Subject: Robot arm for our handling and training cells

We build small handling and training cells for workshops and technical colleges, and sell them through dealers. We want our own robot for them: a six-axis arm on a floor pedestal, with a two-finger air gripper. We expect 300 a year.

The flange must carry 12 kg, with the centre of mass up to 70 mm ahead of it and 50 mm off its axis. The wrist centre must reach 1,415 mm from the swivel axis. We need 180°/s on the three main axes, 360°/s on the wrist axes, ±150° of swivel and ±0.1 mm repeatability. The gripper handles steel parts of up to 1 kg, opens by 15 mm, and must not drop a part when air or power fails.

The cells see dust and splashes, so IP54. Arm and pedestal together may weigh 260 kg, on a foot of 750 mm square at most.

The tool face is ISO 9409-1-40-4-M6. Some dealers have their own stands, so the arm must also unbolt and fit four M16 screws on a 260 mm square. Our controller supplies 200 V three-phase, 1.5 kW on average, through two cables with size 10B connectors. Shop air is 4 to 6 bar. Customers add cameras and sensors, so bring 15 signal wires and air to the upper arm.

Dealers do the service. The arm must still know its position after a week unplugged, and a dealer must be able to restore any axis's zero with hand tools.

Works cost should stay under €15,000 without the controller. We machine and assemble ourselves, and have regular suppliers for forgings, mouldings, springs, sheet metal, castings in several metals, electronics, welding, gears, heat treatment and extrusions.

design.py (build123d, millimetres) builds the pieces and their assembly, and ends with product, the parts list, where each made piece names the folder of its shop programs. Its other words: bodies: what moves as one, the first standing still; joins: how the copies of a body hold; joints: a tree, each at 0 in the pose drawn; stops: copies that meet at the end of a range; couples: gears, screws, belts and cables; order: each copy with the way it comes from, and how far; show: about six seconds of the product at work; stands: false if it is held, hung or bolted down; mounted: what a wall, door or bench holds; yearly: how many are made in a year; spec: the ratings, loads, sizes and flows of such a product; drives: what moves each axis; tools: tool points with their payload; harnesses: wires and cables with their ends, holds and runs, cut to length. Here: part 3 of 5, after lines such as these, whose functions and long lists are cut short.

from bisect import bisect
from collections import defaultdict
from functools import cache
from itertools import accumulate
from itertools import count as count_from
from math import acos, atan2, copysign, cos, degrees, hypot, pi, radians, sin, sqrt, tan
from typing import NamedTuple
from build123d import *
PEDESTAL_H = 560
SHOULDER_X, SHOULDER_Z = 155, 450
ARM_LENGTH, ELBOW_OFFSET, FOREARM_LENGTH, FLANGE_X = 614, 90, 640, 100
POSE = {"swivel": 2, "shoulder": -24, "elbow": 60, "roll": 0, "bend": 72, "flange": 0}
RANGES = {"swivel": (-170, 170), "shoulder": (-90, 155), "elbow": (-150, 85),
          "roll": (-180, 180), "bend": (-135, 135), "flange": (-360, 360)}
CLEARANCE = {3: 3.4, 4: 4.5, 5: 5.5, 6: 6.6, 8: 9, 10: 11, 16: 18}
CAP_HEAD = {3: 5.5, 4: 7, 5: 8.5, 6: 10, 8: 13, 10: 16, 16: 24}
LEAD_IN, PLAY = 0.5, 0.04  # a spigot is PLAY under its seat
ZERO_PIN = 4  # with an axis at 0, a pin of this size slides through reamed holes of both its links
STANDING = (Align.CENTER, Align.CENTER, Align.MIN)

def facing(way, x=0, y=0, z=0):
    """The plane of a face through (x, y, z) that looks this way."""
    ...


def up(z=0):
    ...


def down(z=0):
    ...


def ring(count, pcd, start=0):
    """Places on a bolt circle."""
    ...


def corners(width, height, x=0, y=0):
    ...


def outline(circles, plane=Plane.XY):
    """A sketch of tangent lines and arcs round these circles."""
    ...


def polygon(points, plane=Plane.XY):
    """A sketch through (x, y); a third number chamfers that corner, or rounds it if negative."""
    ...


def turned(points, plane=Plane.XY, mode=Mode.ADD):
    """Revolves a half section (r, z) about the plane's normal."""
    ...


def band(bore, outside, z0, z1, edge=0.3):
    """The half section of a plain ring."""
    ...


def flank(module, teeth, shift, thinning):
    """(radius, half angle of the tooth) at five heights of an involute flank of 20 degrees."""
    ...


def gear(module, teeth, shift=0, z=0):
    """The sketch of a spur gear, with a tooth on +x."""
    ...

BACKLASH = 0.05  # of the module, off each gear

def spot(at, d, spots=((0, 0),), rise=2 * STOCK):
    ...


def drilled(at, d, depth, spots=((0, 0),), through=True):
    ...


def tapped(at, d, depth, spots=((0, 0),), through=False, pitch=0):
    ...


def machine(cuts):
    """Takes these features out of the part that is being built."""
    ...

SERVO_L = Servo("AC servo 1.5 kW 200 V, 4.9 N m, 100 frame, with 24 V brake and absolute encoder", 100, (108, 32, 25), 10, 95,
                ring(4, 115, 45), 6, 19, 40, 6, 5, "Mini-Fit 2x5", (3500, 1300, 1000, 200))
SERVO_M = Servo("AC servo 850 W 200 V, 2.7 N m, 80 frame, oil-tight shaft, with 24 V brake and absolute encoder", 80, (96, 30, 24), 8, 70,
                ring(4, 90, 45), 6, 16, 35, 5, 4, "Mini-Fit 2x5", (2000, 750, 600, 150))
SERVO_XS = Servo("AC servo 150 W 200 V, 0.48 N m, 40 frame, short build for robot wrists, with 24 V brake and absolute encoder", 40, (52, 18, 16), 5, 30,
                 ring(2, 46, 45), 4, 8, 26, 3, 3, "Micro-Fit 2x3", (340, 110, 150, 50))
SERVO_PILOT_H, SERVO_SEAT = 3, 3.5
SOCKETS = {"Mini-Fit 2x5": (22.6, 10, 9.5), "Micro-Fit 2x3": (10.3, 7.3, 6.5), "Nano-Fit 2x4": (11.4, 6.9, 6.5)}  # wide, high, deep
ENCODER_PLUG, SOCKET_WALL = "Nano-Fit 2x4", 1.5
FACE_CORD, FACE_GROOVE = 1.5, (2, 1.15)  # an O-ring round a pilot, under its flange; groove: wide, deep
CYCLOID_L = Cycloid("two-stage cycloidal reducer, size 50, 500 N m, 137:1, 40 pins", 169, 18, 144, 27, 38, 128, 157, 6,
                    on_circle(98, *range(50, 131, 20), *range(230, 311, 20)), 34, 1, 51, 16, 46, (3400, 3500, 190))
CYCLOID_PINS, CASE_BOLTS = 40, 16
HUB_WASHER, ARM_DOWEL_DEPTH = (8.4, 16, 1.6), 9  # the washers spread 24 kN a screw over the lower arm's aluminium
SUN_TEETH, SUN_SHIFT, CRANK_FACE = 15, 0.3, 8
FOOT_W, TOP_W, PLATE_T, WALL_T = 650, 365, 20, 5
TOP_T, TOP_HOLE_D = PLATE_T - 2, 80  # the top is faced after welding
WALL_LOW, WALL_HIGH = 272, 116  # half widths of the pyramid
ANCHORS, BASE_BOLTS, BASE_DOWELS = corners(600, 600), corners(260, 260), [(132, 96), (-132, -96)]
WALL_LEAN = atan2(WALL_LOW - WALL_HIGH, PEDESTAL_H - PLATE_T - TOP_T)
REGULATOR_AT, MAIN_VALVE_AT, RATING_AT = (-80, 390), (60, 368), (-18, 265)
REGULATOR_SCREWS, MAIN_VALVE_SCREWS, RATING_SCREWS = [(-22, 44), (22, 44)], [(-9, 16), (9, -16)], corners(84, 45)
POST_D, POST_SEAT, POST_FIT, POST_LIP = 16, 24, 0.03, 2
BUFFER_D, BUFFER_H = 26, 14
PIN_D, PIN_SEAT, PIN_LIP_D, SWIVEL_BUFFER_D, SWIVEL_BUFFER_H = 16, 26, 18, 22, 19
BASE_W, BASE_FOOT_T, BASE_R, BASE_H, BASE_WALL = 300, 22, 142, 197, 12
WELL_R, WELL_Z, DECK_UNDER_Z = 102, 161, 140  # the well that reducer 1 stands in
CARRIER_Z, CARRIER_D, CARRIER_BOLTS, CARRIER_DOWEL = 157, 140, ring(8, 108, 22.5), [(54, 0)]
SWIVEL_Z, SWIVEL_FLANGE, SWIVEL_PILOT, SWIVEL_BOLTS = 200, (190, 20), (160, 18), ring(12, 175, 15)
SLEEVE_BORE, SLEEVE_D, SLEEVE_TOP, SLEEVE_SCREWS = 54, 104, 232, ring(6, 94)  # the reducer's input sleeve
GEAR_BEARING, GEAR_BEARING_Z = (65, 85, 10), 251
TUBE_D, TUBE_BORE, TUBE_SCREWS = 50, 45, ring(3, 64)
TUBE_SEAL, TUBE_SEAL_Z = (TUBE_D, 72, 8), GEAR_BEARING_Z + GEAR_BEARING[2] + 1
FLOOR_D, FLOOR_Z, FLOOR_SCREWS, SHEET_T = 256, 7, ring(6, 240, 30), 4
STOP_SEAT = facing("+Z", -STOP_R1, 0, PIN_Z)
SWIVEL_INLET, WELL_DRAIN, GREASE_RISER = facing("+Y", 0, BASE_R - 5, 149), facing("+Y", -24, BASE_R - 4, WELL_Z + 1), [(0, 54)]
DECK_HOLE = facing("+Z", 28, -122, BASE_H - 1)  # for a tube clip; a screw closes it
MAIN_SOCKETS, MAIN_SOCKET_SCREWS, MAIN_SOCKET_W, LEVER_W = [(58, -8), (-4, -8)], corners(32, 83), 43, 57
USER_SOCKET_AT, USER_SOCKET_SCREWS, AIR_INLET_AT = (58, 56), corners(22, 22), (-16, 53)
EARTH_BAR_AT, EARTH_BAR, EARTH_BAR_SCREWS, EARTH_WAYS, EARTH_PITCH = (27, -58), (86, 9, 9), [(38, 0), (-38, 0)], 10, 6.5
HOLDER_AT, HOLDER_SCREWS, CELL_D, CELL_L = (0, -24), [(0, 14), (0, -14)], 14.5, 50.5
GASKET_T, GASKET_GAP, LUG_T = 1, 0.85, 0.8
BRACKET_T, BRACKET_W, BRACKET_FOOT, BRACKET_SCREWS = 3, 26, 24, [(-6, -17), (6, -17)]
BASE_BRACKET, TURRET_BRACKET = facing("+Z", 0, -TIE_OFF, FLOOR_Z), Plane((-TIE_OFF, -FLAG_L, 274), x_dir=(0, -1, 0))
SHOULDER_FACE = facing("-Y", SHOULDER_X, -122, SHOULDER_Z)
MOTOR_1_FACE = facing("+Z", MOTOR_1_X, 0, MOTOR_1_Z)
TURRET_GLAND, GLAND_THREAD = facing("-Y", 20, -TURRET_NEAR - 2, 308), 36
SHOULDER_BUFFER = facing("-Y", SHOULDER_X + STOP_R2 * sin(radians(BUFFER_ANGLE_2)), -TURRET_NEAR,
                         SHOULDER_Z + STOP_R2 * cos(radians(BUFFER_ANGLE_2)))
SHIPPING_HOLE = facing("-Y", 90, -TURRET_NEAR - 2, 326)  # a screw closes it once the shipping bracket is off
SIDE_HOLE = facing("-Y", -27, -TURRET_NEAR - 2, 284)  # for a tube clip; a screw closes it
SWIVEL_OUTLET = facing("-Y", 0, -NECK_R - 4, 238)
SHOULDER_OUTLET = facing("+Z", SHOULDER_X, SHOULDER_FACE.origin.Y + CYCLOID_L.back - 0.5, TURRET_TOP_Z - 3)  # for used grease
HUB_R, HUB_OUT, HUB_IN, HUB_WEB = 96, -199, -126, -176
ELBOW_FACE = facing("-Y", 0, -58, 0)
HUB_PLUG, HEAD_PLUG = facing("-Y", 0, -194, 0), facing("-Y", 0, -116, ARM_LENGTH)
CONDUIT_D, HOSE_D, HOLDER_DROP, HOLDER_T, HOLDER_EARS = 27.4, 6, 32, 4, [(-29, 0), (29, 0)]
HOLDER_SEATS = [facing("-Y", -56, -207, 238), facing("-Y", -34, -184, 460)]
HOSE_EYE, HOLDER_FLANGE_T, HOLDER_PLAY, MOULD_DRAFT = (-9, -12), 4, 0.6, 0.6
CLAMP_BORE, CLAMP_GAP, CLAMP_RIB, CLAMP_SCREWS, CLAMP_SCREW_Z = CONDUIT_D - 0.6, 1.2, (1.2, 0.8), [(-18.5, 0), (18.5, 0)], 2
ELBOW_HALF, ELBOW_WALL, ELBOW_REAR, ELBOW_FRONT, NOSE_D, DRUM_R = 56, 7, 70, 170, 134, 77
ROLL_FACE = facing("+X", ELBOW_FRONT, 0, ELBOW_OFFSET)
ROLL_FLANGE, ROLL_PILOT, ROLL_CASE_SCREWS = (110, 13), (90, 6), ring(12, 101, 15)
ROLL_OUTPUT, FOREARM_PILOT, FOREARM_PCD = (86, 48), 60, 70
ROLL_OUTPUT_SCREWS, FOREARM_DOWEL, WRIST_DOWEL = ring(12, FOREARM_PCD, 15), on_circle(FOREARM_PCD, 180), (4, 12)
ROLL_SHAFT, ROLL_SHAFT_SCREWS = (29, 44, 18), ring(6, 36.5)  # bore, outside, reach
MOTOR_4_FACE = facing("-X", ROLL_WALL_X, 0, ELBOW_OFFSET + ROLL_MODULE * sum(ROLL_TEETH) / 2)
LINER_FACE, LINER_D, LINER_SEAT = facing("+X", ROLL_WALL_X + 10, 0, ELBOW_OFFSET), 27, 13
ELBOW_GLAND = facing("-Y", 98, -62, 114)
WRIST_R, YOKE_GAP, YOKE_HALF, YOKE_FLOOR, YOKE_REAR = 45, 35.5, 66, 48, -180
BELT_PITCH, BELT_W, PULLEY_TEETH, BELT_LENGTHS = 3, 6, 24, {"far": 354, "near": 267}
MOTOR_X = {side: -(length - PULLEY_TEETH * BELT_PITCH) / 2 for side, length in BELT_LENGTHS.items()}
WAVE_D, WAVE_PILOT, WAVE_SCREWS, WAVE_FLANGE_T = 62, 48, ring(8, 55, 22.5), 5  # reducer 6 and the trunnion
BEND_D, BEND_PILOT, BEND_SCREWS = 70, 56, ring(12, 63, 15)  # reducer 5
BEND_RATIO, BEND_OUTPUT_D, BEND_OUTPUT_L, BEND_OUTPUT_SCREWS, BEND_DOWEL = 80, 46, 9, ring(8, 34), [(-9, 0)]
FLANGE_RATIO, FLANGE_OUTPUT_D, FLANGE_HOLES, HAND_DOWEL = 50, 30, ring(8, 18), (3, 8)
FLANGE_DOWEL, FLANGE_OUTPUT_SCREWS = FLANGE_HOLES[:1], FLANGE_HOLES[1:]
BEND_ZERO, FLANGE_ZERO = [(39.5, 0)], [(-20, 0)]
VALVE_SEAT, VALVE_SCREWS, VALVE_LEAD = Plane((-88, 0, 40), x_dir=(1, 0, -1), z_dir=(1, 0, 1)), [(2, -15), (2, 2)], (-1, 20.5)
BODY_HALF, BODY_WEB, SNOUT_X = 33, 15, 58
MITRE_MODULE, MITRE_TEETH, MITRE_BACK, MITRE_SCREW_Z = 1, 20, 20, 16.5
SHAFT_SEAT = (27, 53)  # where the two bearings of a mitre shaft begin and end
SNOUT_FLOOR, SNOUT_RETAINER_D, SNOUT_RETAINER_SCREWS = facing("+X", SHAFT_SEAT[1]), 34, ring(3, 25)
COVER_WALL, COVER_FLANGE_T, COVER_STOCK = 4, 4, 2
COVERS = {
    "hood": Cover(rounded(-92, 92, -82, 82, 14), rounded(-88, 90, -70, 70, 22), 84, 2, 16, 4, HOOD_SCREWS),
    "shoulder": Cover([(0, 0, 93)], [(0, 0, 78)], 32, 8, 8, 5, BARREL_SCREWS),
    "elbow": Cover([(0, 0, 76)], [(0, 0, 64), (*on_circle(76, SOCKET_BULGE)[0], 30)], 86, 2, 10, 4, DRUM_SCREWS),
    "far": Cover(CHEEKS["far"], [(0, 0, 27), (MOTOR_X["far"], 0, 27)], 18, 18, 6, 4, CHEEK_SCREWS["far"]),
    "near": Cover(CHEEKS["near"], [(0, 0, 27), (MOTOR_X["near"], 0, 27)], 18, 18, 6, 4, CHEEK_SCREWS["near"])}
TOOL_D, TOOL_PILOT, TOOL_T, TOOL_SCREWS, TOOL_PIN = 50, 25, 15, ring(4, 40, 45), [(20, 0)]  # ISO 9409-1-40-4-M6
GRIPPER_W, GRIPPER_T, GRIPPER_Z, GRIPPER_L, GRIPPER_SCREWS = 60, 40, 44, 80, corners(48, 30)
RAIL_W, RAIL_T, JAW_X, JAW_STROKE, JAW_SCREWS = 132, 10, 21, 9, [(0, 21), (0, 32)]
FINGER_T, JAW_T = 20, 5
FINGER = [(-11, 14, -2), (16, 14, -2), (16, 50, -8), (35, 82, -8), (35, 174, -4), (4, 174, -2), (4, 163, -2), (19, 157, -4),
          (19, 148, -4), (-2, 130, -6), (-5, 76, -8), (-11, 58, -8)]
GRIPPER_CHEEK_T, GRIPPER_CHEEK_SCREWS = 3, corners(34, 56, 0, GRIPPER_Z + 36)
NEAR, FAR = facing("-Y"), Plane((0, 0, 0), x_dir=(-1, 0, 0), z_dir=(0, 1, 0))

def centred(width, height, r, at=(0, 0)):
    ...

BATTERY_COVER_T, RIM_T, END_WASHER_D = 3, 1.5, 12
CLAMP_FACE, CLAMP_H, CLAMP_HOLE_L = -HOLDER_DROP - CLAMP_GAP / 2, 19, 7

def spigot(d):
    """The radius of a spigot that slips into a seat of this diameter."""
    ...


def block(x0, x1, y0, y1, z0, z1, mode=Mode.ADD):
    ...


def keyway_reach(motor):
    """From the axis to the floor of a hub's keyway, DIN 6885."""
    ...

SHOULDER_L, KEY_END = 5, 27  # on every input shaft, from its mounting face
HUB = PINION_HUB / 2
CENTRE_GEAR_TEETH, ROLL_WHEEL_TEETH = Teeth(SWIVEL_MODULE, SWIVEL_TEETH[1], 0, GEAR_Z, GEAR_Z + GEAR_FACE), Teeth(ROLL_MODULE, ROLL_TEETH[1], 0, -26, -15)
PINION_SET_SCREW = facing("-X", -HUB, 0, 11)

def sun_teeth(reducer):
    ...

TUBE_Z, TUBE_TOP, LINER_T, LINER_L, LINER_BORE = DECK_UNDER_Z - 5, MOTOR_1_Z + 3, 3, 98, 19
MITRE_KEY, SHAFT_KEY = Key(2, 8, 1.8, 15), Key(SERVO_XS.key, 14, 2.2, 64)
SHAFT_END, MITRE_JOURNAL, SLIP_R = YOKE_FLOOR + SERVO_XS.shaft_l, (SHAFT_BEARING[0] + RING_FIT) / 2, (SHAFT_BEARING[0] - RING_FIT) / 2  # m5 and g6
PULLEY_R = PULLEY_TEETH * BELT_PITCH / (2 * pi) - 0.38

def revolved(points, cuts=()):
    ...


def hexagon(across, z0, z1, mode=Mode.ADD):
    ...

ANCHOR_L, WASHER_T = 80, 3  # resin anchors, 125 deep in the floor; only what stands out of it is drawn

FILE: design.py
def make_lip_seal(shaft, outside, width):
    lip, rim, t = shaft / 2 - 0.1, outside / 2 + 0.1, min((outside - shaft) / 9, 1)  # t: a narrow seal has thinner walls
    return revolved([(lip + 1.5 * t, 0), (rim, 0, 0.3), (rim, width, 0.3), (rim - 1.5 * t, width), (rim - 1.5 * t, 1.5 * t), (lip + 2.5 * t, 1.5 * t),
                     (lip + 2.5 * t, width - t), (lip + 0.6 * t, width - t), (lip, width - 2 * t)])


O_RING_CORD, O_RING_GROOVE, O_RING_AT = 2, (2.8, 1.6), 3  # groove: wide, deep


def make_o_ring(pilot):
    with BuildPart() as o_ring:
        Torus(pilot / 2 - O_RING_GROOVE[1] + O_RING_CORD / 2, O_RING_CORD / 2)
    return o_ring.part


def make_face_o_ring(pilot):
    with BuildPart() as o_ring:
        Torus((pilot + FACE_CORD) / 2, FACE_CORD / 2)
    return o_ring.part


def sealed_pilot(d, length):
    """The outline of a reducer's pilot, from its end up to the mounting face, with the O-ring's groove."""
    r, floor, low, high = spigot(d), d / 2 - O_RING_GROOVE[1], -O_RING_AT - O_RING_GROOVE[0] / 2, -O_RING_AT + O_RING_GROOVE[0] / 2
    return [(r, -length, 0.5), (r, low), (floor, low), (floor, high), (r, high), (r, 0)]


def make_grease_plug():
    with BuildPart() as plug:
        turned([(0, -7), (5, -7, 0.5), (5, 0), (7, 0), (7, 3, 0.5), (0, 3)])
        hexagon(5, -2, 3, Mode.SUBTRACT)
    return plug.part


def make_buffer(post, d, height):
    return revolved(band(post - 0.4, d, 0, height, 0.5))


# ---------------------------------------------------------------- servo motors: the shaft points along z from the flange
GAP = 0.05  # between the fixed and the moving parts of a unit


def socket_mouth(motor, which):
    """The mouth of a motor's "power" or "encoder" socket: on its +y side, its x across the plug."""
    stator, brake, _ = motor.lengths
    high = SOCKETS[motor.plug if which == "power" else ENCODER_PLUG][1]
    y, z = motor.frame / 2 + SOCKET_WALL + high / 2, -stator - brake * (which == "encoder")
    if motor is SERVO_XS:
        return Plane((-3, y, z - 7.5), x_dir=(0, 0, 1), z_dir=(-1, 0, 0))
    return Plane((motor.frame / (7 if which == "power" else -5), y, z - 4))


def socket_block(motor, which):
    wide, high, deep = SOCKETS[motor.plug if which == "power" else ENCODER_PLUG]
    mouth = socket_mouth(motor, which)
    extrude(outline(centred(wide + 2 * SOCKET_WALL, high + 2 * SOCKET_WALL + 0.4, 0.5), mouth), -deep - 3)
    extrude(polygon(corners(wide, high), mouth), -deep, mode=Mode.SUBTRACT)


def motor_body(motor, z0, z1):
    """A square with its corners cut back for the screws."""
    across = 2 * hypot(*motor.spots[0]) - CAP_HEAD[motor.screw] - 2
    with BuildSketch(up(z0)) as sketch:
        Rectangle(motor.frame, motor.frame)
        Rectangle(across, across if len(motor.spots) > 2 else 1.3 * motor.frame, rotation=45, mode=Mode.INTERSECT)
    extrude(sketch.sketch, z1 - z0)


def rotor_section(motor, gap=0):
    """Encoder disc, brake disc, magnet drum and the two journals, up to the shaft's shoulder."""
    stator, brake, encoder = motor.lengths
    journal, disc, code = motor.shaft_d / 2 + 1.25 + gap, -stator - brake / 2, -stator - brake - encoder / 2
    step = lambda r, z0, z1: [(journal, z0 - gap), (r + 6 * gap, z0 - gap), (r + 6 * gap, z1 + gap), (journal, z1 + gap)]
    return [(0, code - 1 - gap), *step(0.25 * motor.frame, code - 1, code)[1:], *step(0.33 * motor.frame, disc - 1.5, disc + 1.5),
            *step(0.25 * motor.frame, 8 - stator, -motor.flange - 5), (journal, SHOULDER_L), (0, SHOULDER_L)]


def make_stator(motor):
    with BuildPart() as stator:
        extrude(outline(centred(motor.frame, motor.frame, motor.frame / 10)), -motor.flange)
        motor_body(motor, -motor.lengths[0], -motor.flange)
        turned([(0, 0), (spigot(motor.pilot), 0), (spigot(motor.pilot), SERVO_PILOT_H, 0.5), (0, SERVO_PILOT_H)])
        turned(rotor_section(motor, GAP), mode=Mode.SUBTRACT)
        machine([drilled(up(), CLEARANCE[motor.screw], motor.flange, motor.spots)])
    return stator.part


def make_brake(motor):
    with BuildPart() as brake:
        motor_body(motor, -sum(motor.lengths[:2]), -motor.lengths[0])
        socket_block(motor, "power")
        turned(rotor_section(motor, GAP), mode=Mode.SUBTRACT)
    return brake.part


def make_encoder(motor):
    with BuildPart() as encoder:
        motor_body(motor, -sum(motor.lengths), -sum(motor.lengths[:2]))
        chamfer(encoder.faces().sort_by(Axis.Z)[0].edges(), motor.frame / 25)
        socket_block(motor, "encoder")
        turned(rotor_section(motor, GAP), mode=Mode.SUBTRACT)
    return encoder.part


def end_hole(motor):
    return [tapped(up(motor.shaft_l), motor.end_screw, 3.5 * motor.end_screw)]


def input_shaft(motor):
    """The free end of a shaft, with its key on +x and its tapped centre."""
    r, half = motor.shaft_d / 2 - 0.01, (motor.key - PLAY) / 2
    turned([(0, SHOULDER_L), (r, SHOULDER_L), (r, motor.shaft_l, 0.5), (0, motor.shaft_l)])
    block(0, keyway_reach(motor) - 0.1, -half, half, SHOULDER_L + 2, min(KEY_END, motor.shaft_l - 1))
    machine(end_hole(motor))


def make_rotor(motor):
    with BuildPart() as rotor:
        turned(rotor_section(motor))
        input_shaft(motor)
    return rotor.part


# ---------------------------------------------------------------- reducers: z runs from the case's mounting face toward the output, but in reducer 5 away from it
def main_bearing(r, z0, z1, gap=0):
    """The collar by which an output runs in its case, from below."""
    return [(r + gap, z0 - gap), (r + 2 + gap, z0 - gap), (r + 2 + gap, z1 + gap), (r + gap, z1 + gap)]


SWIVEL_FACE = SWIVEL_Z - CARRIER_Z
SWIVEL_CARRIER_CUTS = [tapped(up(SWIVEL_FACE), 10, 22, CARRIER_BOLTS), drilled(up(SWIVEL_FACE), 8, 11, CARRIER_DOWEL),
                       drilled(up(SWIVEL_FACE), 6, SWIVEL_FACE + SWIVEL_PILOT[1], [(x, -y) for x, y in GREASE_RISER])]
SWIVEL_SLEEVE_CUTS = [tapped(down(SWIVEL_Z - SLEEVE_TOP), 4, 11, SLEEVE_SCREWS, True)]


def make_swivel_case():
    (flange, thick), (pilot, back) = SWIVEL_FLANGE, SWIVEL_PILOT
    return revolved([(64 + GAP, -back), *sealed_pilot(pilot, back), (flange / 2, 0), (flange / 2, thick, 1), (pilot / 2, thick), (pilot / 2, 34, 1), (64 + GAP, 34),
                     *main_bearing(64, 0, 20, GAP)[::-1]], [drilled(up(thick), CLEARANCE[8], thick, SWIVEL_BOLTS)])


def make_swivel_carrier():
    bore_r, back = SLEEVE_BORE / 2, SWIVEL_PILOT[1]
    return revolved([(34 + GAP, -back), (64, -back), *main_bearing(64, 0, 20), (64, 35), (spigot(CARRIER_D), 35), (spigot(CARRIER_D), SWIVEL_FACE, 0.5),
                     (bore_r, SWIVEL_FACE), (bore_r, 4), (34 + GAP, 4), *main_bearing(34, -10, -2, GAP)[::-1]], SWIVEL_CARRIER_CUTS)


def make_swivel_sleeve():
    bore_r, end = SLEEVE_BORE / 2, SWIVEL_Z - SLEEVE_TOP
    return revolved([(bore_r, end), (spigot(SLEEVE_D), end, 0.5), (spigot(SLEEVE_D), end + 11), (34, end + 11), *main_bearing(34, -10, -2), (34, 3), (bore_r, 3)],
                    SWIVEL_SLEEVE_CUTS)


def crank_places(reducer):
    return ring(2, reducer.module * (SUN_TEETH + reducer.crank_teeth))


def crank_section(reducer, gap=0):
    r, top = reducer.crank_d / 2 - 2, reducer.face - 3 - CRANK_FACE
    return [(0, 4 - reducer.back - gap), (r + gap, 4 - reducer.back - gap), *main_bearing(r, -10, 8, gap), (r + gap, top), (0, top)]


def disc_pack(reducer, gap=0):
    """The pins and the two cycloid discs, drawn as one ring with the case."""
    r, inner = spigot(reducer.output_d) + GAP - gap, crank_places(reducer)[0][0] + reducer.crank_d / 2 + 1 - gap
    return [(r, -10 - gap), (inner, -10 - gap), (inner, 8 + gap), (r, 8 + gap)]


def carrier_cuts(reducer):
    return [tapped(up(reducer.face), 8, 19, reducer.output_spots), drilled(up(reducer.face), 8, 12, [(0, reducer.dowel_r)])]


def make_cycloid_case(reducer):
    r, front = spigot(reducer.output_d), reducer.face - 8
    return revolved([(r + GAP, -reducer.back), *sealed_pilot(reducer.body_d, reducer.back), (reducer.flange_d / 2, 0), (reducer.flange_d / 2, reducer.flange_t, 0.5),
                     (reducer.body_d / 2, reducer.flange_t), (reducer.body_d / 2, front, 1), (r + GAP, front), *disc_pack(reducer)[::-1]],
                    [drilled(up(reducer.flange_t), CLEARANCE[reducer.case_screw], reducer.flange_t, ring(CASE_BOLTS, reducer.case_pcd))])


def make_cycloid_carrier(reducer):
    r, gears = spigot(reducer.output_d), reducer.module * (reducer.crank_teeth + 2) + 1
    with BuildPart() as carrier:
        turned([(HUB + 1, -reducer.back), (r, -reducer.back), *disc_pack(reducer, GAP), (r, reducer.face, 0.5), (11, reducer.face), (11, 5), (HUB + 1, 5)])
        machine([drilled(up(reducer.face), gears, CRANK_FACE + 4, crank_places(reducer)), *carrier_cuts(reducer)])
        for x, y in crank_places(reducer):
            turned(crank_section(reducer, GAP), facing("+Z", x, y), Mode.SUBTRACT)
    return carrier.part


def make_crank(reducer):
    with BuildPart() as crank:
        turned(crank_section(reducer))
        extrude(gear(reducer.module, reducer.crank_teeth, -SUN_SHIFT, reducer.face - 3 - CRANK_FACE), CRANK_FACE)
    return crank.part


BEND_FACE, FLANGE_FACE, FLANGE_CASE_T = BODY_HALF - BEND_OUTPUT_L - YOKE_FLOOR, FLANGE_X - SNOUT_X - TOOL_T + 2, 14
DOWEL_IN = WRIST_DOWEL[1] / 2 + 0.5  # depth of the hole for a wrist dowel's head
ROLL_OUTPUT_CUTS = [tapped(up(ROLL_OUTPUT[1]), 4, 10, ROLL_OUTPUT_SCREWS), drilled(up(ROLL_OUTPUT[1]), WRIST_DOWEL[0], DOWEL_IN, FOREARM_DOWEL)]
ROLL_WAVE_CUTS = [tapped(down(-ROLL_SHAFT[2]), 3, 9, ROLL_SHAFT_SCREWS)]
BEND_OUTPUT_CUTS = [tapped(down(BEND_FACE), 4, 10, BEND_OUTPUT_SCREWS), drilled(down(BEND_FACE), WRIST_DOWEL[0], DOWEL_IN, BEND_DOWEL)]
FLANGE_OUTPUT_CUTS = [tapped(up(FLANGE_FACE), 3, 7.5, FLANGE_OUTPUT_SCREWS), drilled(up(FLANGE_FACE), HAND_DOWEL[0], HAND_DOWEL[1] / 2 + 0.5, FLANGE_DOWEL)]


def make_roll_case():
    (flange, thick), (pilot, back), shaft = ROLL_FLANGE, ROLL_PILOT, ROLL_SHAFT[1] / 2
    return revolved([(shaft + GAP, -back), *sealed_pilot(pilot, back), (spigot(flange), 0), (spigot(flange), thick, 0.5), (44, thick), (44, 33, 0.5), (36 + GAP, 33),
                     *main_bearing(36, 18, 28, GAP)[::-1], (36 + GAP, 8), (shaft + GAP, 8), *main_bearing(shaft, -2, 4, GAP)[::-1]],
                    [drilled(up(thick), CLEARANCE[4], thick, ROLL_CASE_SCREWS)])


def make_roll_output():
    (d, end), inner = ROLL_OUTPUT, ROLL_SHAFT[1] / 2 + GAP
    return revolved([(inner, 9), (36, 9), *main_bearing(36, 18, 28), (36, 34), (d / 2, 34), (d / 2, end, 0.5), (spigot(FOREARM_PILOT), end),
                     (spigot(FOREARM_PILOT), end + 3, 0.5), (inner, end + 3)], ROLL_OUTPUT_CUTS)


def make_roll_wave_generator():
    bore_r, r, reach = ROLL_SHAFT[0] / 2, spigot(ROLL_SHAFT[1]), ROLL_SHAFT[2]
    return revolved([(bore_r, -reach), (r, -reach, 0.5), *main_bearing(r, -2, 4), (r, ROLL_OUTPUT[1]), (bore_r, ROLL_OUTPUT[1])], ROLL_WAVE_CUTS)


def make_bend_case():
    r = spigot(BEND_OUTPUT_D)
    return revolved([(r + GAP, -13), (spigot(BEND_PILOT), -13, 0.5), (spigot(BEND_PILOT), 0), (BEND_D / 2, 0), (BEND_D / 2, WAVE_FLANGE_T, 0.3), (9, WAVE_FLANGE_T), (9, 4),
                     (5 + GAP, 4), *main_bearing(5, 0, 2.5, GAP)[::-1], (5 + GAP, -2), (r + GAP, -2), *main_bearing(r, -10, -5, GAP)[::-1]],
                    [drilled(up(WAVE_FLANGE_T), CLEARANCE[3], WAVE_FLANGE_T, BEND_SCREWS)])


def make_bend_output():
    r = spigot(BEND_OUTPUT_D)
    return revolved([(0, BEND_FACE), (r, BEND_FACE, 0.5), *main_bearing(r, -10, -5), (r, -2.5), (10, -2.5), (10, -11), (0, -11)], BEND_OUTPUT_CUTS)


def make_bend_wave_generator():
    with BuildPart() as generator:
        turned([(0, -10), (10 - GAP, -10), (10 - GAP, -3), (5, -3), *main_bearing(5, 0, 2.5), (5, SHOULDER_L), (0, SHOULDER_L)])
        input_shaft(SERVO_XS)
    return generator.part


GENERATOR_END = SHAFT_END + 0.5 - SNOUT_X  # it stands proud of its shaft, so that the end screw clamps it


def make_flange_case():
    """Open at the back: it goes on over the wave generator."""
    r, back, mouth = spigot(FLANGE_OUTPUT_D), SHAFT_SEAT[1] - SNOUT_X, SNOUT_RETAINER_D / 2 + 1
    return revolved([(mouth, back), (spigot(WAVE_PILOT), back, 0.5), (spigot(WAVE_PILOT), 0), (WAVE_D / 2, 0), (WAVE_D / 2, FLANGE_CASE_T, 0.5), (24, FLANGE_CASE_T),
                     (24, FLANGE_FACE - 3, 1), (r + GAP, FLANGE_FACE - 3), *main_bearing(r, 17, 23, GAP)[::-1], (r + GAP, -1), (mouth, -1)],
                    [drilled(up(FLANGE_CASE_T), CLEARANCE[3], FLANGE_CASE_T, WAVE_SCREWS), drilled(up(FLANGE_FACE - 3), ZERO_PIN, 5, FLANGE_ZERO)])


def make_flange_output():
    r, floor, recess = spigot(FLANGE_OUTPUT_D), GENERATOR_END + 1, END_WASHER_D / 2 + 0.75
    return revolved([(0, floor + 3.5), (recess, floor + 3.5), (recess, floor), (13, floor), (13, 0, 0.5), (r, 0), *main_bearing(r, 17, 23),
                     (r, FLANGE_FACE, 0.5), (0, FLANGE_FACE)], FLANGE_OUTPUT_CUTS)


def hub_keyway(key, z0, z1):
    block(0, key.floor + key.size + 0.2, -key.size / 2, key.size / 2, z0, z1, Mode.SUBTRACT)


def make_flange_wave_generator():
    """Its bore has a keyway for the mitre shaft."""
    with BuildPart() as generator:
        turned([(4, SHAFT_SEAT[1] - SNOUT_X), (5.25, SHAFT_SEAT[1] - SNOUT_X), (5.25, 0), (13 - GAP, 0), (13 - GAP, GENERATOR_END, 0.5), (4, GENERATOR_END)])
        hub_keyway(SHAFT_KEY, SHAFT_SEAT[1] - SNOUT_X, GENERATOR_END)
    return generator.part


def make_mitre_gear():
    """Its cone's apex is the origin, and it has a tooth on +x."""
    cone, virtual, toe = MITRE_MODULE * MITRE_TEETH / sqrt(2), MITRE_TEETH * sqrt(2), 0.7
    side = flank(MITRE_MODULE, virtual, 0, 2 * BACKLASH * MITRE_MODULE)
    side = [(side[0][0] - 0.3, side[0][1]), *side[1:]]
    on_back_cone = lambda r, a: Vector(r * cos(a) / sqrt(2), r * sin(a), sqrt(2) * cone - r * cos(a) / sqrt(2))
    heel = [on_back_cone(r, hand * a) for hand in (-1, 1) for r, a in side[::-hand]]
    tooth = Solid.make_loft([Wire.make_polygon([p * f for p in heel]) for f in (1, toe)], ruled=True)
    root = on_back_cone(cone - 1.25 * MITRE_MODULE, 0)
    with BuildPart() as mitre:
        turned([(3, 0.68 * root.Z), (0.68 * root.X, 0.68 * root.Z), (1.02 * root.X, 1.02 * root.Z), (7, 13.5), (7, MITRE_BACK, 0.3), (3, MITRE_BACK, 0.3)])
        with PolarLocations(0, MITRE_TEETH):
            add(tooth)
        hub_keyway(MITRE_KEY, 0, MITRE_BACK)
        machine(MITRE_CUTS)
    return mitre.part


MITRE_CUTS = [tapped(facing("+X", 7, 0, MITRE_SCREW_Z), 3, 5, through=True)]


def make_belt(side):
    """Round the wrist centre and the motor; the teeth are drawn on the free spans only."""
    with BuildPart() as belt:
        with BuildSketch():
            add(outline([(0, 0, PULLEY_R + 1.2), (MOTOR_X[side], 0, PULLEY_R + 1.2)]))
            add(outline([(0, 0, PULLEY_R), (MOTOR_X[side], 0, PULLEY_R)]), mode=Mode.SUBTRACT)
            with Locations((MOTOR_X[side] / 2, 0)), GridLocations(BELT_PITCH, 2 * PULLEY_R, int(-MOTOR_X[side] / BELT_PITCH) - 4, 2):
                Rectangle(1.5, 2.2)
        extrude(amount=BELT_W)
    return belt.part


# ---------------------------------------------------------------- electric fittings
EARTH_WASHER = (4.3, 8, 1)
MAIN_SOCKET_T, MAIN_SOCKET_BACK, USER_SOCKET_T, USER_SOCKET_BACK, UNION_BACK, GLAND_L = 4, 12, 3, 14, 22, 14


def make_main_socket():
    with BuildPart() as socket:
        extrude(outline(centred(MAIN_SOCKET_W, 93, 4)), MAIN_SOCKET_T)
        extrude(outline(centred(MAIN_SOCKET_W, 73, 5)), 29)
        pivot, hook, grip = (0, 15), (0, 42), (-50, 32)  # of the lever that locks the hood
        for hand in (1, -1):
            extrude(outline([(*pivot, 7), (*hook, 7), (*grip, 4)], facing("+X", hand * LEVER_W / 2)), -hand * 3)
        for at in (pivot, grip):
            extrude(outline([(*at, 3.5)], facing("+X")), LEVER_W / 2 - 1, both=True)
        extrude(outline(centred(34, 65, 3)), -MAIN_SOCKET_BACK)
        extrude(outline(centred(36, 66, 3), up(12)), 17, mode=Mode.SUBTRACT)
        with Locations((0, 0, 12)), GridLocations(4.6, 7.5, 6, 7):
            Box(1.6, 1.6, 10, align=STANDING)
        machine([drilled(up(MAIN_SOCKET_T), CLEARANCE[4], MAIN_SOCKET_T, MAIN_SOCKET_SCREWS)])
    return socket.part


def make_earth_bar():
    """Each way takes one ferrule from above, and has a clamping screw in its side."""
    long, wide, high = EARTH_BAR
    ways = [(EARTH_PITCH * (k - (EARTH_WAYS - 1) / 2), 0) for k in range(EARTH_WAYS)]
    with BuildPart() as bar:
        extrude(polygon(corners(long, wide)), high)
        for x, _ in ways:
            turned([(0, 0), (2.5, 0), (2.5, 2, 0.5), (0, 2)], facing("+Y", x, wide / 2, high / 2))
        machine([drilled(up(high), 4, high - 1, ways), drilled(up(high), CLEARANCE[4], high, EARTH_BAR_SCREWS)])
    return bar.part


def make_user_socket():
    with BuildPart() as socket:
        extrude(outline(centred(29, 29, 3)), USER_SOCKET_T)
        turned([(0, -USER_SOCKET_BACK), (9.8, -USER_SOCKET_BACK, 0.5), (9.8, 3), (11.5, 3), (11.5, 8), (12.5, 8), (12.5, 21, 1.5), (0, 21)])
        machine([drilled(up(USER_SOCKET_T), CLEARANCE[3], USER_SOCKET_T, USER_SOCKET_SCREWS)])
    return socket.part


UNION_PORT = [tapped(up(16), 16.662, 11, through=True, pitch=1.337)]  # G3/8, ISO 228


def make_air_union():
    with BuildPart() as union:
        hexagon(21, 0, 16)
        turned([(0, -UNION_BACK), (7, -UNION_BACK, 0.5), (7, -12), (8, -12, 0.5), (8, 0), (0, 0)])
        turned([(0, -UNION_BACK), (3, -UNION_BACK), (3, 4), (7.5, 4), (7.5, 16), (0, 16)], mode=Mode.SUBTRACT)
        machine(UNION_PORT)
    return union.part


def make_port_plug():
    with BuildPart() as plug:
        turned([(0, -9), (UNION_PORT[0].d / 2, -9, 0.8), (UNION_PORT[0].d / 2, 0), (10, 0), (10, 3, 0.5), (0, 3)])
        hexagon(8, -3, 3, Mode.SUBTRACT)
    return plug.part


def make_conduit_gland():
    with BuildPart() as gland:
        hexagon(41, 0, 5)
        turned([(0, -9), (GLAND_THREAD / 2, -9, 0.8), (GLAND_THREAD / 2, 5), (19.5, 5), (19.5, GLAND_L, 1.5), (0, GLAND_L)])
        Hole(CONDUIT_D / 2)
    return gland.part


GLAND_BEND_R, GLAND_BEND = 20, 45
GLAND_SLEEVE = Pos(GLAND_BEND_R, 0, 5) * Rot(0, GLAND_BEND, 0) * Pos(-GLAND_BEND_R, 0, 0)


def make_angled_gland():
    with BuildPart() as gland:
        hexagon(41, 0, 5)
        turned([(0, -9), (GLAND_THREAD / 2, -9, 0.8), (GLAND_THREAD / 2, 0), (0, 0)])
        Hole(CONDUIT_D / 2)
        with BuildSketch(up(5)):
            Circle(16)
            Circle(CONDUIT_D / 2, mode=Mode.SUBTRACT)
        revolve(axis=Axis((GLAND_BEND_R, 0, 5), (0, 1, 0)), revolution_arc=GLAND_BEND)
        turned(band(CONDUIT_D, 35, 0, 10, 0.5), Plane(GLAND_SLEEVE))
    return gland.part


CELL_X, CELL_Z, CELL_HOLDER_H = 7.75, 4.5 + CELL_D / 2, 14.5


def make_cell_holder():
    with BuildPart() as holder:
        extrude(outline(centred(33, 57, 1.5)), CELL_HOLDER_H)
        with Locations((CELL_X, 0, CELL_Z), (-CELL_X, 0, CELL_Z)):
            Cylinder(CELL_D / 2, CELL_L, rotation=(90, 0, 0), mode=Mode.SUBTRACT)
        machine([spot(up(2), 7, HOLDER_SCREWS, CELL_D), drilled(up(2), CLEARANCE[3], 2, HOLDER_SCREWS)])
    return holder.part


def make_cell():
    return revolved([(0, -CELL_L / 2), (CELL_D / 2, -CELL_L / 2, 0.5), (CELL_D / 2, CELL_L / 2 - 1.5, 0.5), (2.5, CELL_L / 2 - 1.5), (2.5, CELL_L / 2), (0, CELL_L / 2)])


# ---------------------------------------------------------------- pneumatics
FITTING_L, ELBOW_FITTING_Z, MAIN_VALVE_H, VALVE_SCREW_Z = 16, 10, 27, 3.5
REGULATOR_AXIS = facing("+Y", z=30)
REGULATOR_PORTS = [facing("-X", -20, 0, 30), facing("+X", 20, 0, 30)]
MAIN_VALVE_PORTS = [facing("-X", -13, 8, 14), facing("+X", 13, -10, 14)]
WRIST_VALVE_HALF = 34.5
VALVE_BEVEL = Plane((-10, 0, 10), x_dir=(1, 0, 1), z_dir=(-1, 0, 1))
WRIST_VALVE_PORTS = [Plane(VALVE_BEVEL.location * Pos(0, 30.5, 2) * Rot(-10, 0, 0)), Plane(VALVE_BEVEL.location * Pos(0, -31.5, 3) * Rot(30, -10, 0)),
                     facing("-Y", 3, -WRIST_VALVE_HALF, 15.5)]  # inlet, outlet and exhaust
VALVE_KNOB, GRIPPER_PORT = facing("-Y", 0, -25, 14), facing("-X", -GRIPPER_W / 2, 0, GRIPPER_Z + 69)
GRIPPER_VENT = facing("-X", -GRIPPER_W / 2, 0, GRIPPER_Z + 12)  # the room of its spring breathes here
THROTTLE_INLET, THROTTLE_TOP = facing("+Y", 0, 36, 20), up(30)


def ports(planes):
    return [tapped(at, 5, 6, through=True) for at in planes]


KNOB_SEAT, RING_SEAT, BOWL_SEAT, GAUGE_SEAT = REGULATOR_AXIS.offset(35), REGULATOR_AXIS.offset(28), facing("-Y", 0, -17, 30), up(50)
REGULATOR_CUTS = [*ports(REGULATOR_PORTS), tapped(KNOB_SEAT, 8, 14), tapped(BOWL_SEAT, 24, 7, pitch=1), tapped(GAUGE_SEAT, 10, 7, pitch=1)]
RING_CUTS = [tapped(up(7), 28, 7, through=True, pitch=1)]


def make_fitting():
    return revolved([(1, -4), (2.5, -4), (2.5, 0), (5.5, 0, 0.5), (5.5, FITTING_L - 3), (4.5, FITTING_L - 3), (4.5, FITTING_L), (2, FITTING_L), (2, 2), (1, 2)])


def make_silencer():
    return revolved([(1, -4), (2.5, -4), (2.5, 0), (5, 0, 0.5), (5, 4), (4, 4), (4, 18, -2), (0, 18), (0, 14), (1, 14)])


def make_valve_silencer():
    with BuildPart() as silencer:
        hexagon(7, 0, 3)
        turned([(0, -4), (2.5, -4), (2.5, 3), (3.4, 3), (3, 14, -2), (0, 14)])
        machine([drilled(down(-4), 2, 14)])
    return silencer.part


def make_throttle():
    with BuildPart() as throttle:
        hexagon(12, 0, 8)
        turned([(0, -4), (2.5, -4), (2.5, 8), (7.5, 8, 0.5), (7.5, THROTTLE_TOP.origin.Z, 1), (0, THROTTLE_TOP.origin.Z)])
        turned([(0, -THROTTLE_INLET.origin.Y), (7, -THROTTLE_INLET.origin.Y), (7, 0, 1), (0, 0)], THROTTLE_INLET)
        machine([*ports([THROTTLE_INLET]), drilled(THROTTLE_INLET, 2.5, THROTTLE_INLET.origin.Y + 2), drilled(down(-4), 2, THROTTLE_INLET.origin.Z + 4)])
    return throttle.part


def make_throttle_needle():
    """With its lock nut."""
    with BuildPart() as needle:
        hexagon(11, 0, 5)
        turned([(0, 5), (3, 5), (3, 11), (6, 11, 0.5), (6, 19, 0.5), (0, 19)])
    return needle.part


def make_elbow_fitting():
    with BuildPart() as fitting:
        turned([(0, -4), (2.5, -4), (2.5, 0), (6, 0, 0.5), (6, ELBOW_FITTING_Z + 7, -1.5), (0, ELBOW_FITTING_Z + 7)])
        turned([(0, 0), (5, 0), (5, FITTING_L, 0.5), (0, FITTING_L)], facing("+X", z=ELBOW_FITTING_Z))
        machine([drilled(facing("+X", FITTING_L, 0, ELBOW_FITTING_Z), 4, FITTING_L + 2), drilled(down(-4), 2, ELBOW_FITTING_Z + 4)])
    return fitting.part


def make_regulator():
    """With its own wall bracket."""
    with BuildPart() as regulator:
        extrude(outline(centred(40, 40, 5), REGULATOR_AXIS), 17, both=True)
        turned([(0, 17), (15, 17), (15, 28), (14, 28), (14, 35), (0, 35)], REGULATOR_AXIS)
        block(-20, 20, 17, 19, 0, 48)
        block(-29, 29, 17, 51, 0, 2)
        machine([drilled(up(2), CLEARANCE[4], 2, REGULATOR_SCREWS), *REGULATOR_CUTS])
    return regulator.part


def make_regulator_ring():
    return revolved([(0, 0), (17, 0, 0.5), (17, 7, 0.5), (0, 7)], RING_CUTS)


def make_regulator_knob():
    return revolved([(0, -11), (4, -11), (4, 0), (16.5, 0), (15, 31, -3), (0, 31)])


def make_regulator_bowl():
    return revolved([(10.5, -5), (12, -5), (12, 0), (15, 0), (14, 45, -8), (4, 47), (4, 61), (0, 61), (0, 44), (10.5, 43, -6)])


def make_gauge():
    return revolved([(0, -5), (5, -5), (5, 0), (6, 0), (6, 6), (20, 6, -3), (20, 26, 1), (18, 26), (18, 25), (0, 25)])


def make_main_valve():
    with BuildPart() as valve:
        extrude(outline(centred(26, 50, 2)), MAIN_VALVE_H)
        machine([drilled(up(MAIN_VALVE_H), CLEARANCE[4], MAIN_VALVE_H, MAIN_VALVE_SCREWS), *ports(MAIN_VALVE_PORTS)])
    return valve.part


def make_valve_knob():
    with BuildPart() as knob:
        turned([(0, 0), (5, 0), (5, 5), (11, 5, 1), (11, 24, 1), (0, 24)], VALVE_KNOB)
    return knob.part


def make_wrist_valve():
    with BuildPart() as valve:
        block(-14, 13, 10 - WRIST_VALVE_HALF, WRIST_VALVE_HALF - 10, 0, 7)
        for hand in (1, -1):
            extrude(polygon([(-14, 0), (13, 0), (13, 20, -2), (0, 20), (-14, 6)], NEAR.offset(hand * WRIST_VALVE_HALF)), -10 * hand)
        for port in WRIST_VALVE_PORTS[:2]:
            turned([(0, -7), (4, -7), (4, 0), (0, 0)], port)
        extrude(polygon(corners(6.2, 4.9, *VALVE_LEAD)), 5, mode=Mode.SUBTRACT)  # the socket of its coil
        turned(band(4, 6, 6, 8, 0.1), facing("+Z", -8, -7), Mode.SUBTRACT)  # round the button that works it by hand
        machine([spot(up(VALVE_SCREW_Z), CAP_HEAD[3] + 1, VALVE_SCREWS), drilled(up(VALVE_SCREW_Z), CLEARANCE[3], VALVE_SCREW_Z, VALVE_SCREWS),
                 *ports(WRIST_VALVE_PORTS)])
    return valve.part


def make_wrist_valve_coil():
    with BuildPart() as coil:
        extrude(polygon([(11, 7), (WRIST_VALVE_HALF - 10, 7), (WRIST_VALVE_HALF - 10, 16), (19.5, 16, -3), (11, 9)], facing("+X", -12)), 23)
    return coil.part


RAIL_Z, GRIPPER_STUD_IN, JAW_PINION_R = GRIPPER_Z + GRIPPER_L, 9, 4
GRIPPER_FACES = [side.offset(GRIPPER_T / 2) for side in (NEAR, FAR)]
GRIPPER_CUTS = [*ports([GRIPPER_PORT, GRIPPER_VENT]), tapped(down(GRIPPER_Z), 4, GRIPPER_STUD_IN, GRIPPER_SCREWS),
                *(tapped(at, 3, 5.5, GRIPPER_CHEEK_SCREWS, True) for at in GRIPPER_FACES)]
JAW_CUTS = [tapped(facing("-Y", y=FINGER_T / 2), 5, JAW_T, JAW_SCREWS, True)]


def jaw_pinion_section(gap=0):
    return [(0, -12 - gap), (2 + gap, -12 - gap), *main_bearing(JAW_PINION_R - 2, -3, 1.9, gap)[:3], (0, 1.9 + gap)]


def make_gripper_pinion():
    return revolved(jaw_pinion_section())


def make_gripper_body():
    with BuildPart() as body:
        extrude(outline(centred(GRIPPER_W, GRIPPER_T, 2), up(GRIPPER_Z)), GRIPPER_L)
        extrude(outline(centred(RAIL_W, 22, 1), up(RAIL_Z)), RAIL_T)
        for x0 in (JAW_X - 11 - JAW_STROKE, -JAW_X - 11):
            block(x0, x0 + 22 + JAW_STROKE, -8 - GAP, 8 + GAP, RAIL_Z + 2 - GAP, RAIL_Z + 6 + GAP, Mode.SUBTRACT)
            block(x0, x0 + 22 + JAW_STROKE, -5 - GAP, 5 + GAP, RAIL_Z + 6, RAIL_Z + RAIL_T, Mode.SUBTRACT)
        block(-JAW_X - 1, JAW_X + 1, -8 - GAP, 8 + GAP, RAIL_Z - 3 - GAP, RAIL_Z + 2, Mode.SUBTRACT)
        turned(jaw_pinion_section(GAP), up(RAIL_Z), Mode.SUBTRACT)
        machine(GRIPPER_CUTS)
    return body.part


def make_jaw():
    tang = FINGER_T / 2
    with BuildPart() as jaw:
        extrude(polygon([(-8, 2), (8, 2), (8, 6), (5, 6), (5, RAIL_T + 0.5), (tang + JAW_T, RAIL_T + 0.5), (tang + JAW_T, 38), (tang, 38), (tang, FINGER[0][1]),
                         (-5, FINGER[0][1]), (-5, 6), (-8, 6)], Plane.YZ), 11, both=True)
        extrude(polygon([(-24, -3), (0, -3), (0, 2), (-11, 2), (-11, 1.8), (-24, 1.8)], facing("-Y", y=8)), 8 - JAW_PINION_R - GAP)  # its rack
        machine(JAW_CUTS)
    return jaw.part


# ================================================================ the build, joint by joint
# Cap screws are of class 12.9. Set screws and all screws on shafts, reducers and stops go in with thread locker. The reducers'
# output faces and bolts, the wrist's spigots and the covers without a gasket take liquid gasket. Neither is drawn
BASE = Pos(0, 0, PEDESTAL_H) * Rot(0, 0, -90)
TURRET = BASE * Rot(0, 0, POSE["swivel"])
ARM = TURRET * Pos(SHOULDER_X, 0, SHOULDER_Z) * Rot(0, POSE["shoulder"], 0)
ARM_HEAD = ARM * Pos(0, 0, ARM_LENGTH)
ELBOW = ARM_HEAD * Rot(0, POSE["elbow"], 0)
FORE = ELBOW * Pos(FOREARM_LENGTH, 0, ELBOW_OFFSET) * Rot(POSE["roll"], 0, 0)
WRIST = FORE * Rot(0, POSE["bend"], 0)
TOOL = WRIST * facing("+X", FLANGE_X).location * Rot(0, 0, POSE["flange"])
OVER = Rot(180, 0, 0)
SCREW_KINDS = {"Cap": "ISO4762", "Button": "ISO7380", "Set": "ISO4026"}
PLACES, BODIES, JOINS, JOINTS, MOTORS = defaultdict(list), defaultdict(list), [], [], {}


def on(link, plane, z=0, turn=0):
    """The frame of a face of this link."""
    return link * plane.location * Pos(0, 0, z) * Rot(0, 0, turn)


def lift(frame, z):
    return frame * Pos(0, 0, z)


def toward(frame, *way):
    """A move, given along this frame's axes."""
    return (frame * Pos(*way)).position - frame.position


def place(piece, body, frame, spots=((0, 0),)):
    """Notes where copies of a piece stand and what they move with, and gives their names."""
    names = [f"{piece}-{len(PLACES[piece]) + k + 1}" for k in range(len(spots))]
    PLACES[piece] += [frame * Pos(*at) for at in spots]
    BODIES[body] += names
    return names


def put(copies, frame, travel):
    """A step of the order: the copies come in along the frame's z, from below if travel is negative."""
    return {"put": copies, "from": Plane(frame).z_dir * copysign(1, travel), "travel": abs(travel)}


def fit(piece, body, frame, travel, spots=((0, 0),), **joins):
    """Places copies and puts them in; press="Base-1" and the like say what they are joined to."""
    copies = place(piece, body, frame, spots)
    JOINS.extend([copy, other, how] for copy in copies for how, other in joins.items())
    return put(copies, frame, travel)


def screws(d, length, body, frame, spots=((0, 0),), kind="Cap"):
    return fit(f"{kind} screw M{d}x{length}", body, frame, length + 2, spots)


def diamond_pin(piece, body, frame, spot, host):
    """Its lands lie along the pitch circle, so it clocks a joint and leaves the centring to the pilot."""
    return fit(piece, body, frame * Pos(*spot) * Rot(0, 0, degrees(atan2(spot[1], spot[0]))), 25, press=host)


def one_by_one(step, travel):
    return [{**step, "put": [copy], "travel": travel} for copy in step["put"]]


def unit(frame, travel, *parts):
    """The parts (piece, body, frame) of one bought unit, put in together."""
    return put([copy for part in parts for copy in place(*part)], frame, travel)


def aside(name, frame, travel, *steps):
    """Builds a group on the bench, and puts it in."""
    return [{"group": name, "steps": steps}, put(["@" + name], frame, travel)]


def hinge(name, parent, body, frame, **more):
    JOINTS.append({"name": name, "type": "hinge", "on": parent, "moves": body, "at": frame.position, "axis": Plane(frame).z_dir, **more})


def main_axis(name, parent, body, frame):
    hinge(name, parent, body, frame, range=[limit - POSE[name] for limit in RANGES[name]])


def servo(axis, motor, body, frame, shaft):
    """Stator, brake and encoder stand in this frame on a link, and the rotor turns in the frame of its shaft."""
    hinge(f"{axis} rotor", body, f"{axis} rotor", shaft)
    step = unit(frame, -100, *((f"Motor {part} {motor.frame}", body, frame) for part in ("stator", "brake", "encoder")),
                (f"Motor rotor {motor.frame}", f"{axis} rotor", shaft))
    MOTORS[axis] = motor, frame, step["put"]
    return step


def bearing(number, inner, outer, frame, travel, shaft=None, housing=None):
    """A ball bearing between two bodies, pressed onto a shaft or into a housing."""
    step = unit(frame, travel, (f"Bearing {number} inner ring", inner, frame), (f"Bearing {number} outer ring", outer, frame))
    JOINS.extend([copy, other, "press"] for copy, other in zip(step["put"], (shaft, housing)) if other)
    return step


def geared_motor(axis, motor, body, frame, shaft, screw_length):
    """A motor with a short pinion, and its screws. Its oil-tight shaft and an O-ring close the gears' grease room."""
    rotor, tip = f"{axis} rotor", motor.shaft_d / 2 - 0.01 - HUB
    return [*aside(f"{axis} motor", frame, -220, servo(axis, motor, body, frame, shaft),
                   fit(f"{axis.title()} pinion", rotor, shaft, 50),
                   screws(5, 6, rotor, on(shaft, PINION_SET_SCREW, tip + 6), kind="Set"),
                   fit(f"Motor O-ring {motor.frame}", body, lift(frame, FACE_GROOVE[1] / 2), 50)),
            screws(motor.screw, screw_length, body, lift(frame, -motor.flange) * OVER, motor.spots)]

def cycloid_drive(axis, reducer, motor, body, housing, case, carrier, motor_turn, case_screw, end_screw):
    """The reducer and motor of axis 2 or 3 on their housing; the lower arm takes the carrier."""
    name, rotor = axis.title(), f"{axis} rotor"
    frame, shaft = lift(case, -reducer.motor_gap) * Rot(0, 0, motor_turn), lift(carrier, -reducer.motor_gap)
    cranks = [(f"{name} reducer crank", f"{axis} crank {k}", carrier * Pos(*at)) for k, at in enumerate(crank_places(reducer), 1)]
    for _, crank, at in cranks:
        hinge(crank, "lower arm", crank, at)
    return [
        fit("Pinion seal", body, lift(frame, SERVO_SEAT), -150, press=housing),
        *aside(f"{axis} reducer", case, 60,
               unit(case, 60, (f"{name} reducer case", body, case), (f"{name} reducer carrier", "lower arm", carrier), *cranks),
               fit(f"{name} O-ring", body, lift(case, -O_RING_AT), -40),
               diamond_pin("Reducer dowel", "lower arm", lift(carrier, reducer.face - 12), (0, reducer.dowel_r), f"{name} reducer carrier-1")),
        screws(reducer.case_screw, case_screw, body, lift(case, reducer.flange_t), ring(CASE_BOLTS, reducer.case_pcd)),
        *aside(f"{axis} motor", frame, -250, servo(axis, motor, body, frame, shaft), fit(f"{name} pinion", rotor, shaft, 50),
               screws(motor.end_screw, end_screw, rotor, lift(shaft, sun_teeth(reducer).z1))),
        screws(motor.screw, motor.flange + 8, body, lift(frame, -motor.flange) * OVER, motor.spots)]


def cast_cover(piece, kind, body, frame, length):
    cover = COVERS[kind]
    return [fit(piece, body, frame, cover.height + 10),
            {**screws(cover.screw, length, body, lift(frame, COVER_FLANGE_T), cover.spots), "travel": cover.height + length}]


def buffer(sleeve, body, frame, casting, piece="Buffer post", depth=POST_SEAT, height=BUFFER_H):
    """The sleeve goes on its post, and the post is pressed to the floor of its seat."""
    post = fit(piece, body, frame, 20, press=casting)
    return aside(post["put"][0].lower(), frame, depth + 10, post, fit(sleeve, body, frame, -depth - height - 6, press=post["put"][0]))


def conduit_holder(k, frame):
    """Holder and clamp go in together; the clamp's screws are drawn tight from outside once the conduit is in."""
    return [*aside(f"holder {k}", frame, 70, fit("Conduit clamp", "lower arm", frame, 20),
                   fit("Clamp insert", "lower arm", lift(frame, CLAMP_FACE), 10, CLAMP_SCREWS, press=f"Conduit clamp-{k}"),
                   fit("Conduit holder", "lower arm", frame, 20), screws(3, 40, "lower arm", lift(frame, CLAMP_SCREW_Z), CLAMP_SCREWS)),
            screws(4, 12, "lower arm", lift(frame, HOLDER_FLANGE_T), HOLDER_EARS)]


def hub_screws(frame, reducer):
    return [fit("Hub washer", "lower arm", frame, 30, reducer.output_spots), screws(8, 30, "lower arm", lift(frame, HUB_WASHER[2]), reducer.output_spots)]


def gasket(piece, body, frame):
    return fit(piece, body, lift(frame, (GASKET_GAP - GASKET_T) / 2), 30)


# ---------------------------------------------------------------- pedestal
WALLS = [Rot(0, 0, 90 * k) * Pos(0, WALL_T * cos(WALL_LEAN) - WALL_LOW, PLATE_T) * Rot(90 - degrees(WALL_LEAN), 0, 0) for k in range(4)]
REGULATOR, MAIN_VALVE, RATING = (WALLS[0] * Pos(*at, WALL_T) for at in (REGULATOR_AT, MAIN_VALVE_AT, RATING_AT))
WALL_NAMES = ["Pedestal front-1", "Pedestal wall-1", "Pedestal wall-2", "Pedestal wall-3"]
JOINS += [[wall, other, "weld"] for k, wall in enumerate(WALL_NAMES) for other in ("Pedestal foot-1", "Pedestal top-1", WALL_NAMES[k - 1])]
ORDER = [
    fit("Pedestal foot", "base", Pos(), 50),
    *(put(place(name[:-2], "base", wall), on(wall, facing("+X")), 600) for name, wall in zip(WALL_NAMES, WALLS)),
    fit("Pedestal top", "base", lift(BASE, -TOP_T), 50),
    fit("Anchor stud", "base", Pos(0, 0, ANCHOR_L), 100, ANCHORS),
    fit("Washer", "base", Pos(0, 0, PLATE_T), 40, ANCHORS),
    fit("Anchor nut", "base", Pos(0, 0, PLATE_T + WASHER_T), 40, ANCHORS),
    fit("Base dowel", "base", lift(BASE, -12), 30, BASE_DOWELS, press="Pedestal top-1")]

# ---------------------------------------------------------------- axis 1, built with the turret upside down
SWIVEL = on(TURRET, down(SWIVEL_Z))
SWIVEL_SHAFT = on(TURRET, MOTOR_1_FACE) * OVER
main_axis("swivel", "base", "turret", TURRET)
hinge("centre gear", "turret", "centre gear", TURRET)
ORDER += [
    *aside("turret and base", BASE, 60,
           fit("Turret", "turret", TURRET, 50),
           *buffer("Buffer", "turret", on(TURRET, SHOULDER_BUFFER), "Turret-1"),
           fit("Cable tube seal", "turret", lift(TURRET, TUBE_SEAL_Z + TUBE_SEAL[2]) * OVER, 90, press="Turret-1"),
           *aside("swivel reducer", SWIVEL, 90,
                  unit(SWIVEL, 50, ("Swivel reducer case", "turret", SWIVEL), ("Swivel reducer carrier", "base", on(BASE, down(SWIVEL_Z))),
                       ("Swivel reducer sleeve", "centre gear", SWIVEL)),
                  fit("Swivel O-ring", "turret", lift(SWIVEL, -O_RING_AT), -40),
                  *aside("centre gear", TURRET, 20, fit("Centre gear", "centre gear", TURRET, 20),
                         bearing(6813, "centre gear", "turret", lift(TURRET, GEAR_BEARING_Z), 30, "Centre gear-1")),
                  screws(4, 20, "centre gear", lift(TURRET, CENTRE_GEAR_TEETH.z1), SLEEVE_SCREWS)),
           screws(8, 35, "turret", lift(SWIVEL, SWIVEL_FLANGE[1]), SWIVEL_BOLTS),
           diamond_pin("Reducer dowel", "base", lift(BASE, CARRIER_Z + 10.5) * OVER, *CARRIER_DOWEL, "Swivel reducer carrier-1"),
           *aside("base", BASE, -80, fit("Base", "base", BASE, 50),
                  fit("Well seal", "base", lift(BASE, BASE_H) * OVER, -30, press="Base-1"),
                  *buffer("Swivel buffer", "base", on(BASE, STOP_SEAT), "Base-1", "Stop pin", PIN_SEAT, SWIVEL_BUFFER_H),
                  fit("Grease plug", "base", on(BASE, SWIVEL_INLET), 20),
                  screws(5, 6, "base", on(BASE, DECK_HOLE), kind="Button")),
           screws(10, 35, "base", on(BASE, down(DECK_UNDER_Z)), CARRIER_BOLTS),
           *aside("cable tube", BASE, -300, fit("Cable tube", "base", BASE, 20),
                  fit("Cable tube O-ring", "base", lift(BASE, DECK_UNDER_Z + FACE_GROOVE[1] / 2), 150)),
           screws(4, 12, "base", on(BASE, down(TUBE_Z)), TUBE_SCREWS),
           *aside("floor", BASE, -80,
                  fit("Floor plate", "base", lift(BASE, FLOOR_Z - SHEET_T), 20),
                  fit("Cable bracket", "base", on(BASE, BASE_BRACKET), 20),
                  screws(4, 8, "base", on(BASE, BASE_BRACKET, BRACKET_T), BRACKET_SCREWS, "Button")),
           screws(4, 10, "base", on(BASE, down(FLOOR_Z), SHEET_T), FLOOR_SCREWS, "Button")),
    *one_by_one(fit("Washer", "base", lift(BASE, BASE_FOOT_T - 2), 30, BASE_BOLTS), 30),
    *one_by_one(screws(16, 40, "base", lift(BASE, BASE_FOOT_T - 2 + WASHER_T), BASE_BOLTS), 50),
    fit("Turret bracket", "turret", on(TURRET, TURRET_BRACKET), 100),
    screws(4, 8, "turret", on(TURRET, TURRET_BRACKET, BRACKET_T), BRACKET_SCREWS, "Button"),
    *geared_motor("swivel", SERVO_M, "turret", SWIVEL_SHAFT, SWIVEL_SHAFT, 16)]

# ---------------------------------------------------------------- axis 2 and the lower arm
SHOULDER_CARRIER = on(ARM, NEAR, -SHOULDER_FACE.origin.Y)
main_axis("shoulder", "turret", "lower arm", on(ARM, facing("+Y")))
ORDER += [
    *(fit("Grease plug", "turret", on(TURRET, at), 20) for at in (SWIVEL_OUTLET, SHOULDER_OUTLET)),
    screws(6, 8, "turret", on(TURRET, SHIPPING_HOLE), kind="Button"),
    screws(5, 6, "turret", on(TURRET, SIDE_HOLE), kind="Button"),
    fit("Conduit gland", "turret", on(TURRET, TURRET_GLAND), 20),
    *cycloid_drive("shoulder", CYCLOID_L, SERVO_L, "turret", "Turret-1", on(TURRET, SHOULDER_FACE), SHOULDER_CARRIER, 180, 30, 55),
    *aside("lower arm", SHOULDER_CARRIER, 150,
           fit("Lower arm", "lower arm", ARM, 50),
           *(fit("Grease plug", "lower arm", on(ARM, at), 20) for at in (HUB_PLUG, HEAD_PLUG)),
           *(step for k, at in enumerate(HOLDER_SEATS, 1) for step in conduit_holder(k, on(ARM, at)))),
    *hub_screws(on(ARM, NEAR, -HUB_WEB), CYCLOID_L)]

# ---------------------------------------------------------------- axes 3 and 4
ELBOW_CARRIER, ROLL = on(ARM_HEAD, ELBOW_FACE), on(ELBOW, ROLL_FACE)
ROLL_MOTOR, LINER = on(ELBOW, facing("+X", *MOTOR_4_FACE.origin), turn=180), on(ELBOW, LINER_FACE)
ANGLED_GLAND = on(ELBOW, ELBOW_GLAND, turn=55)  # it points away from axis 3, so the conduit's loop swings round the head without turning over
TUBE = on(FORE, facing("+X", ELBOW_FRONT - FOREARM_LENGTH))
main_axis("elbow", "lower arm", "upper arm", on(ELBOW, facing("+Y")))
main_axis("roll", "upper arm", "forearm", ROLL)
hinge("roll wheel", "upper arm", "roll wheel", ROLL)
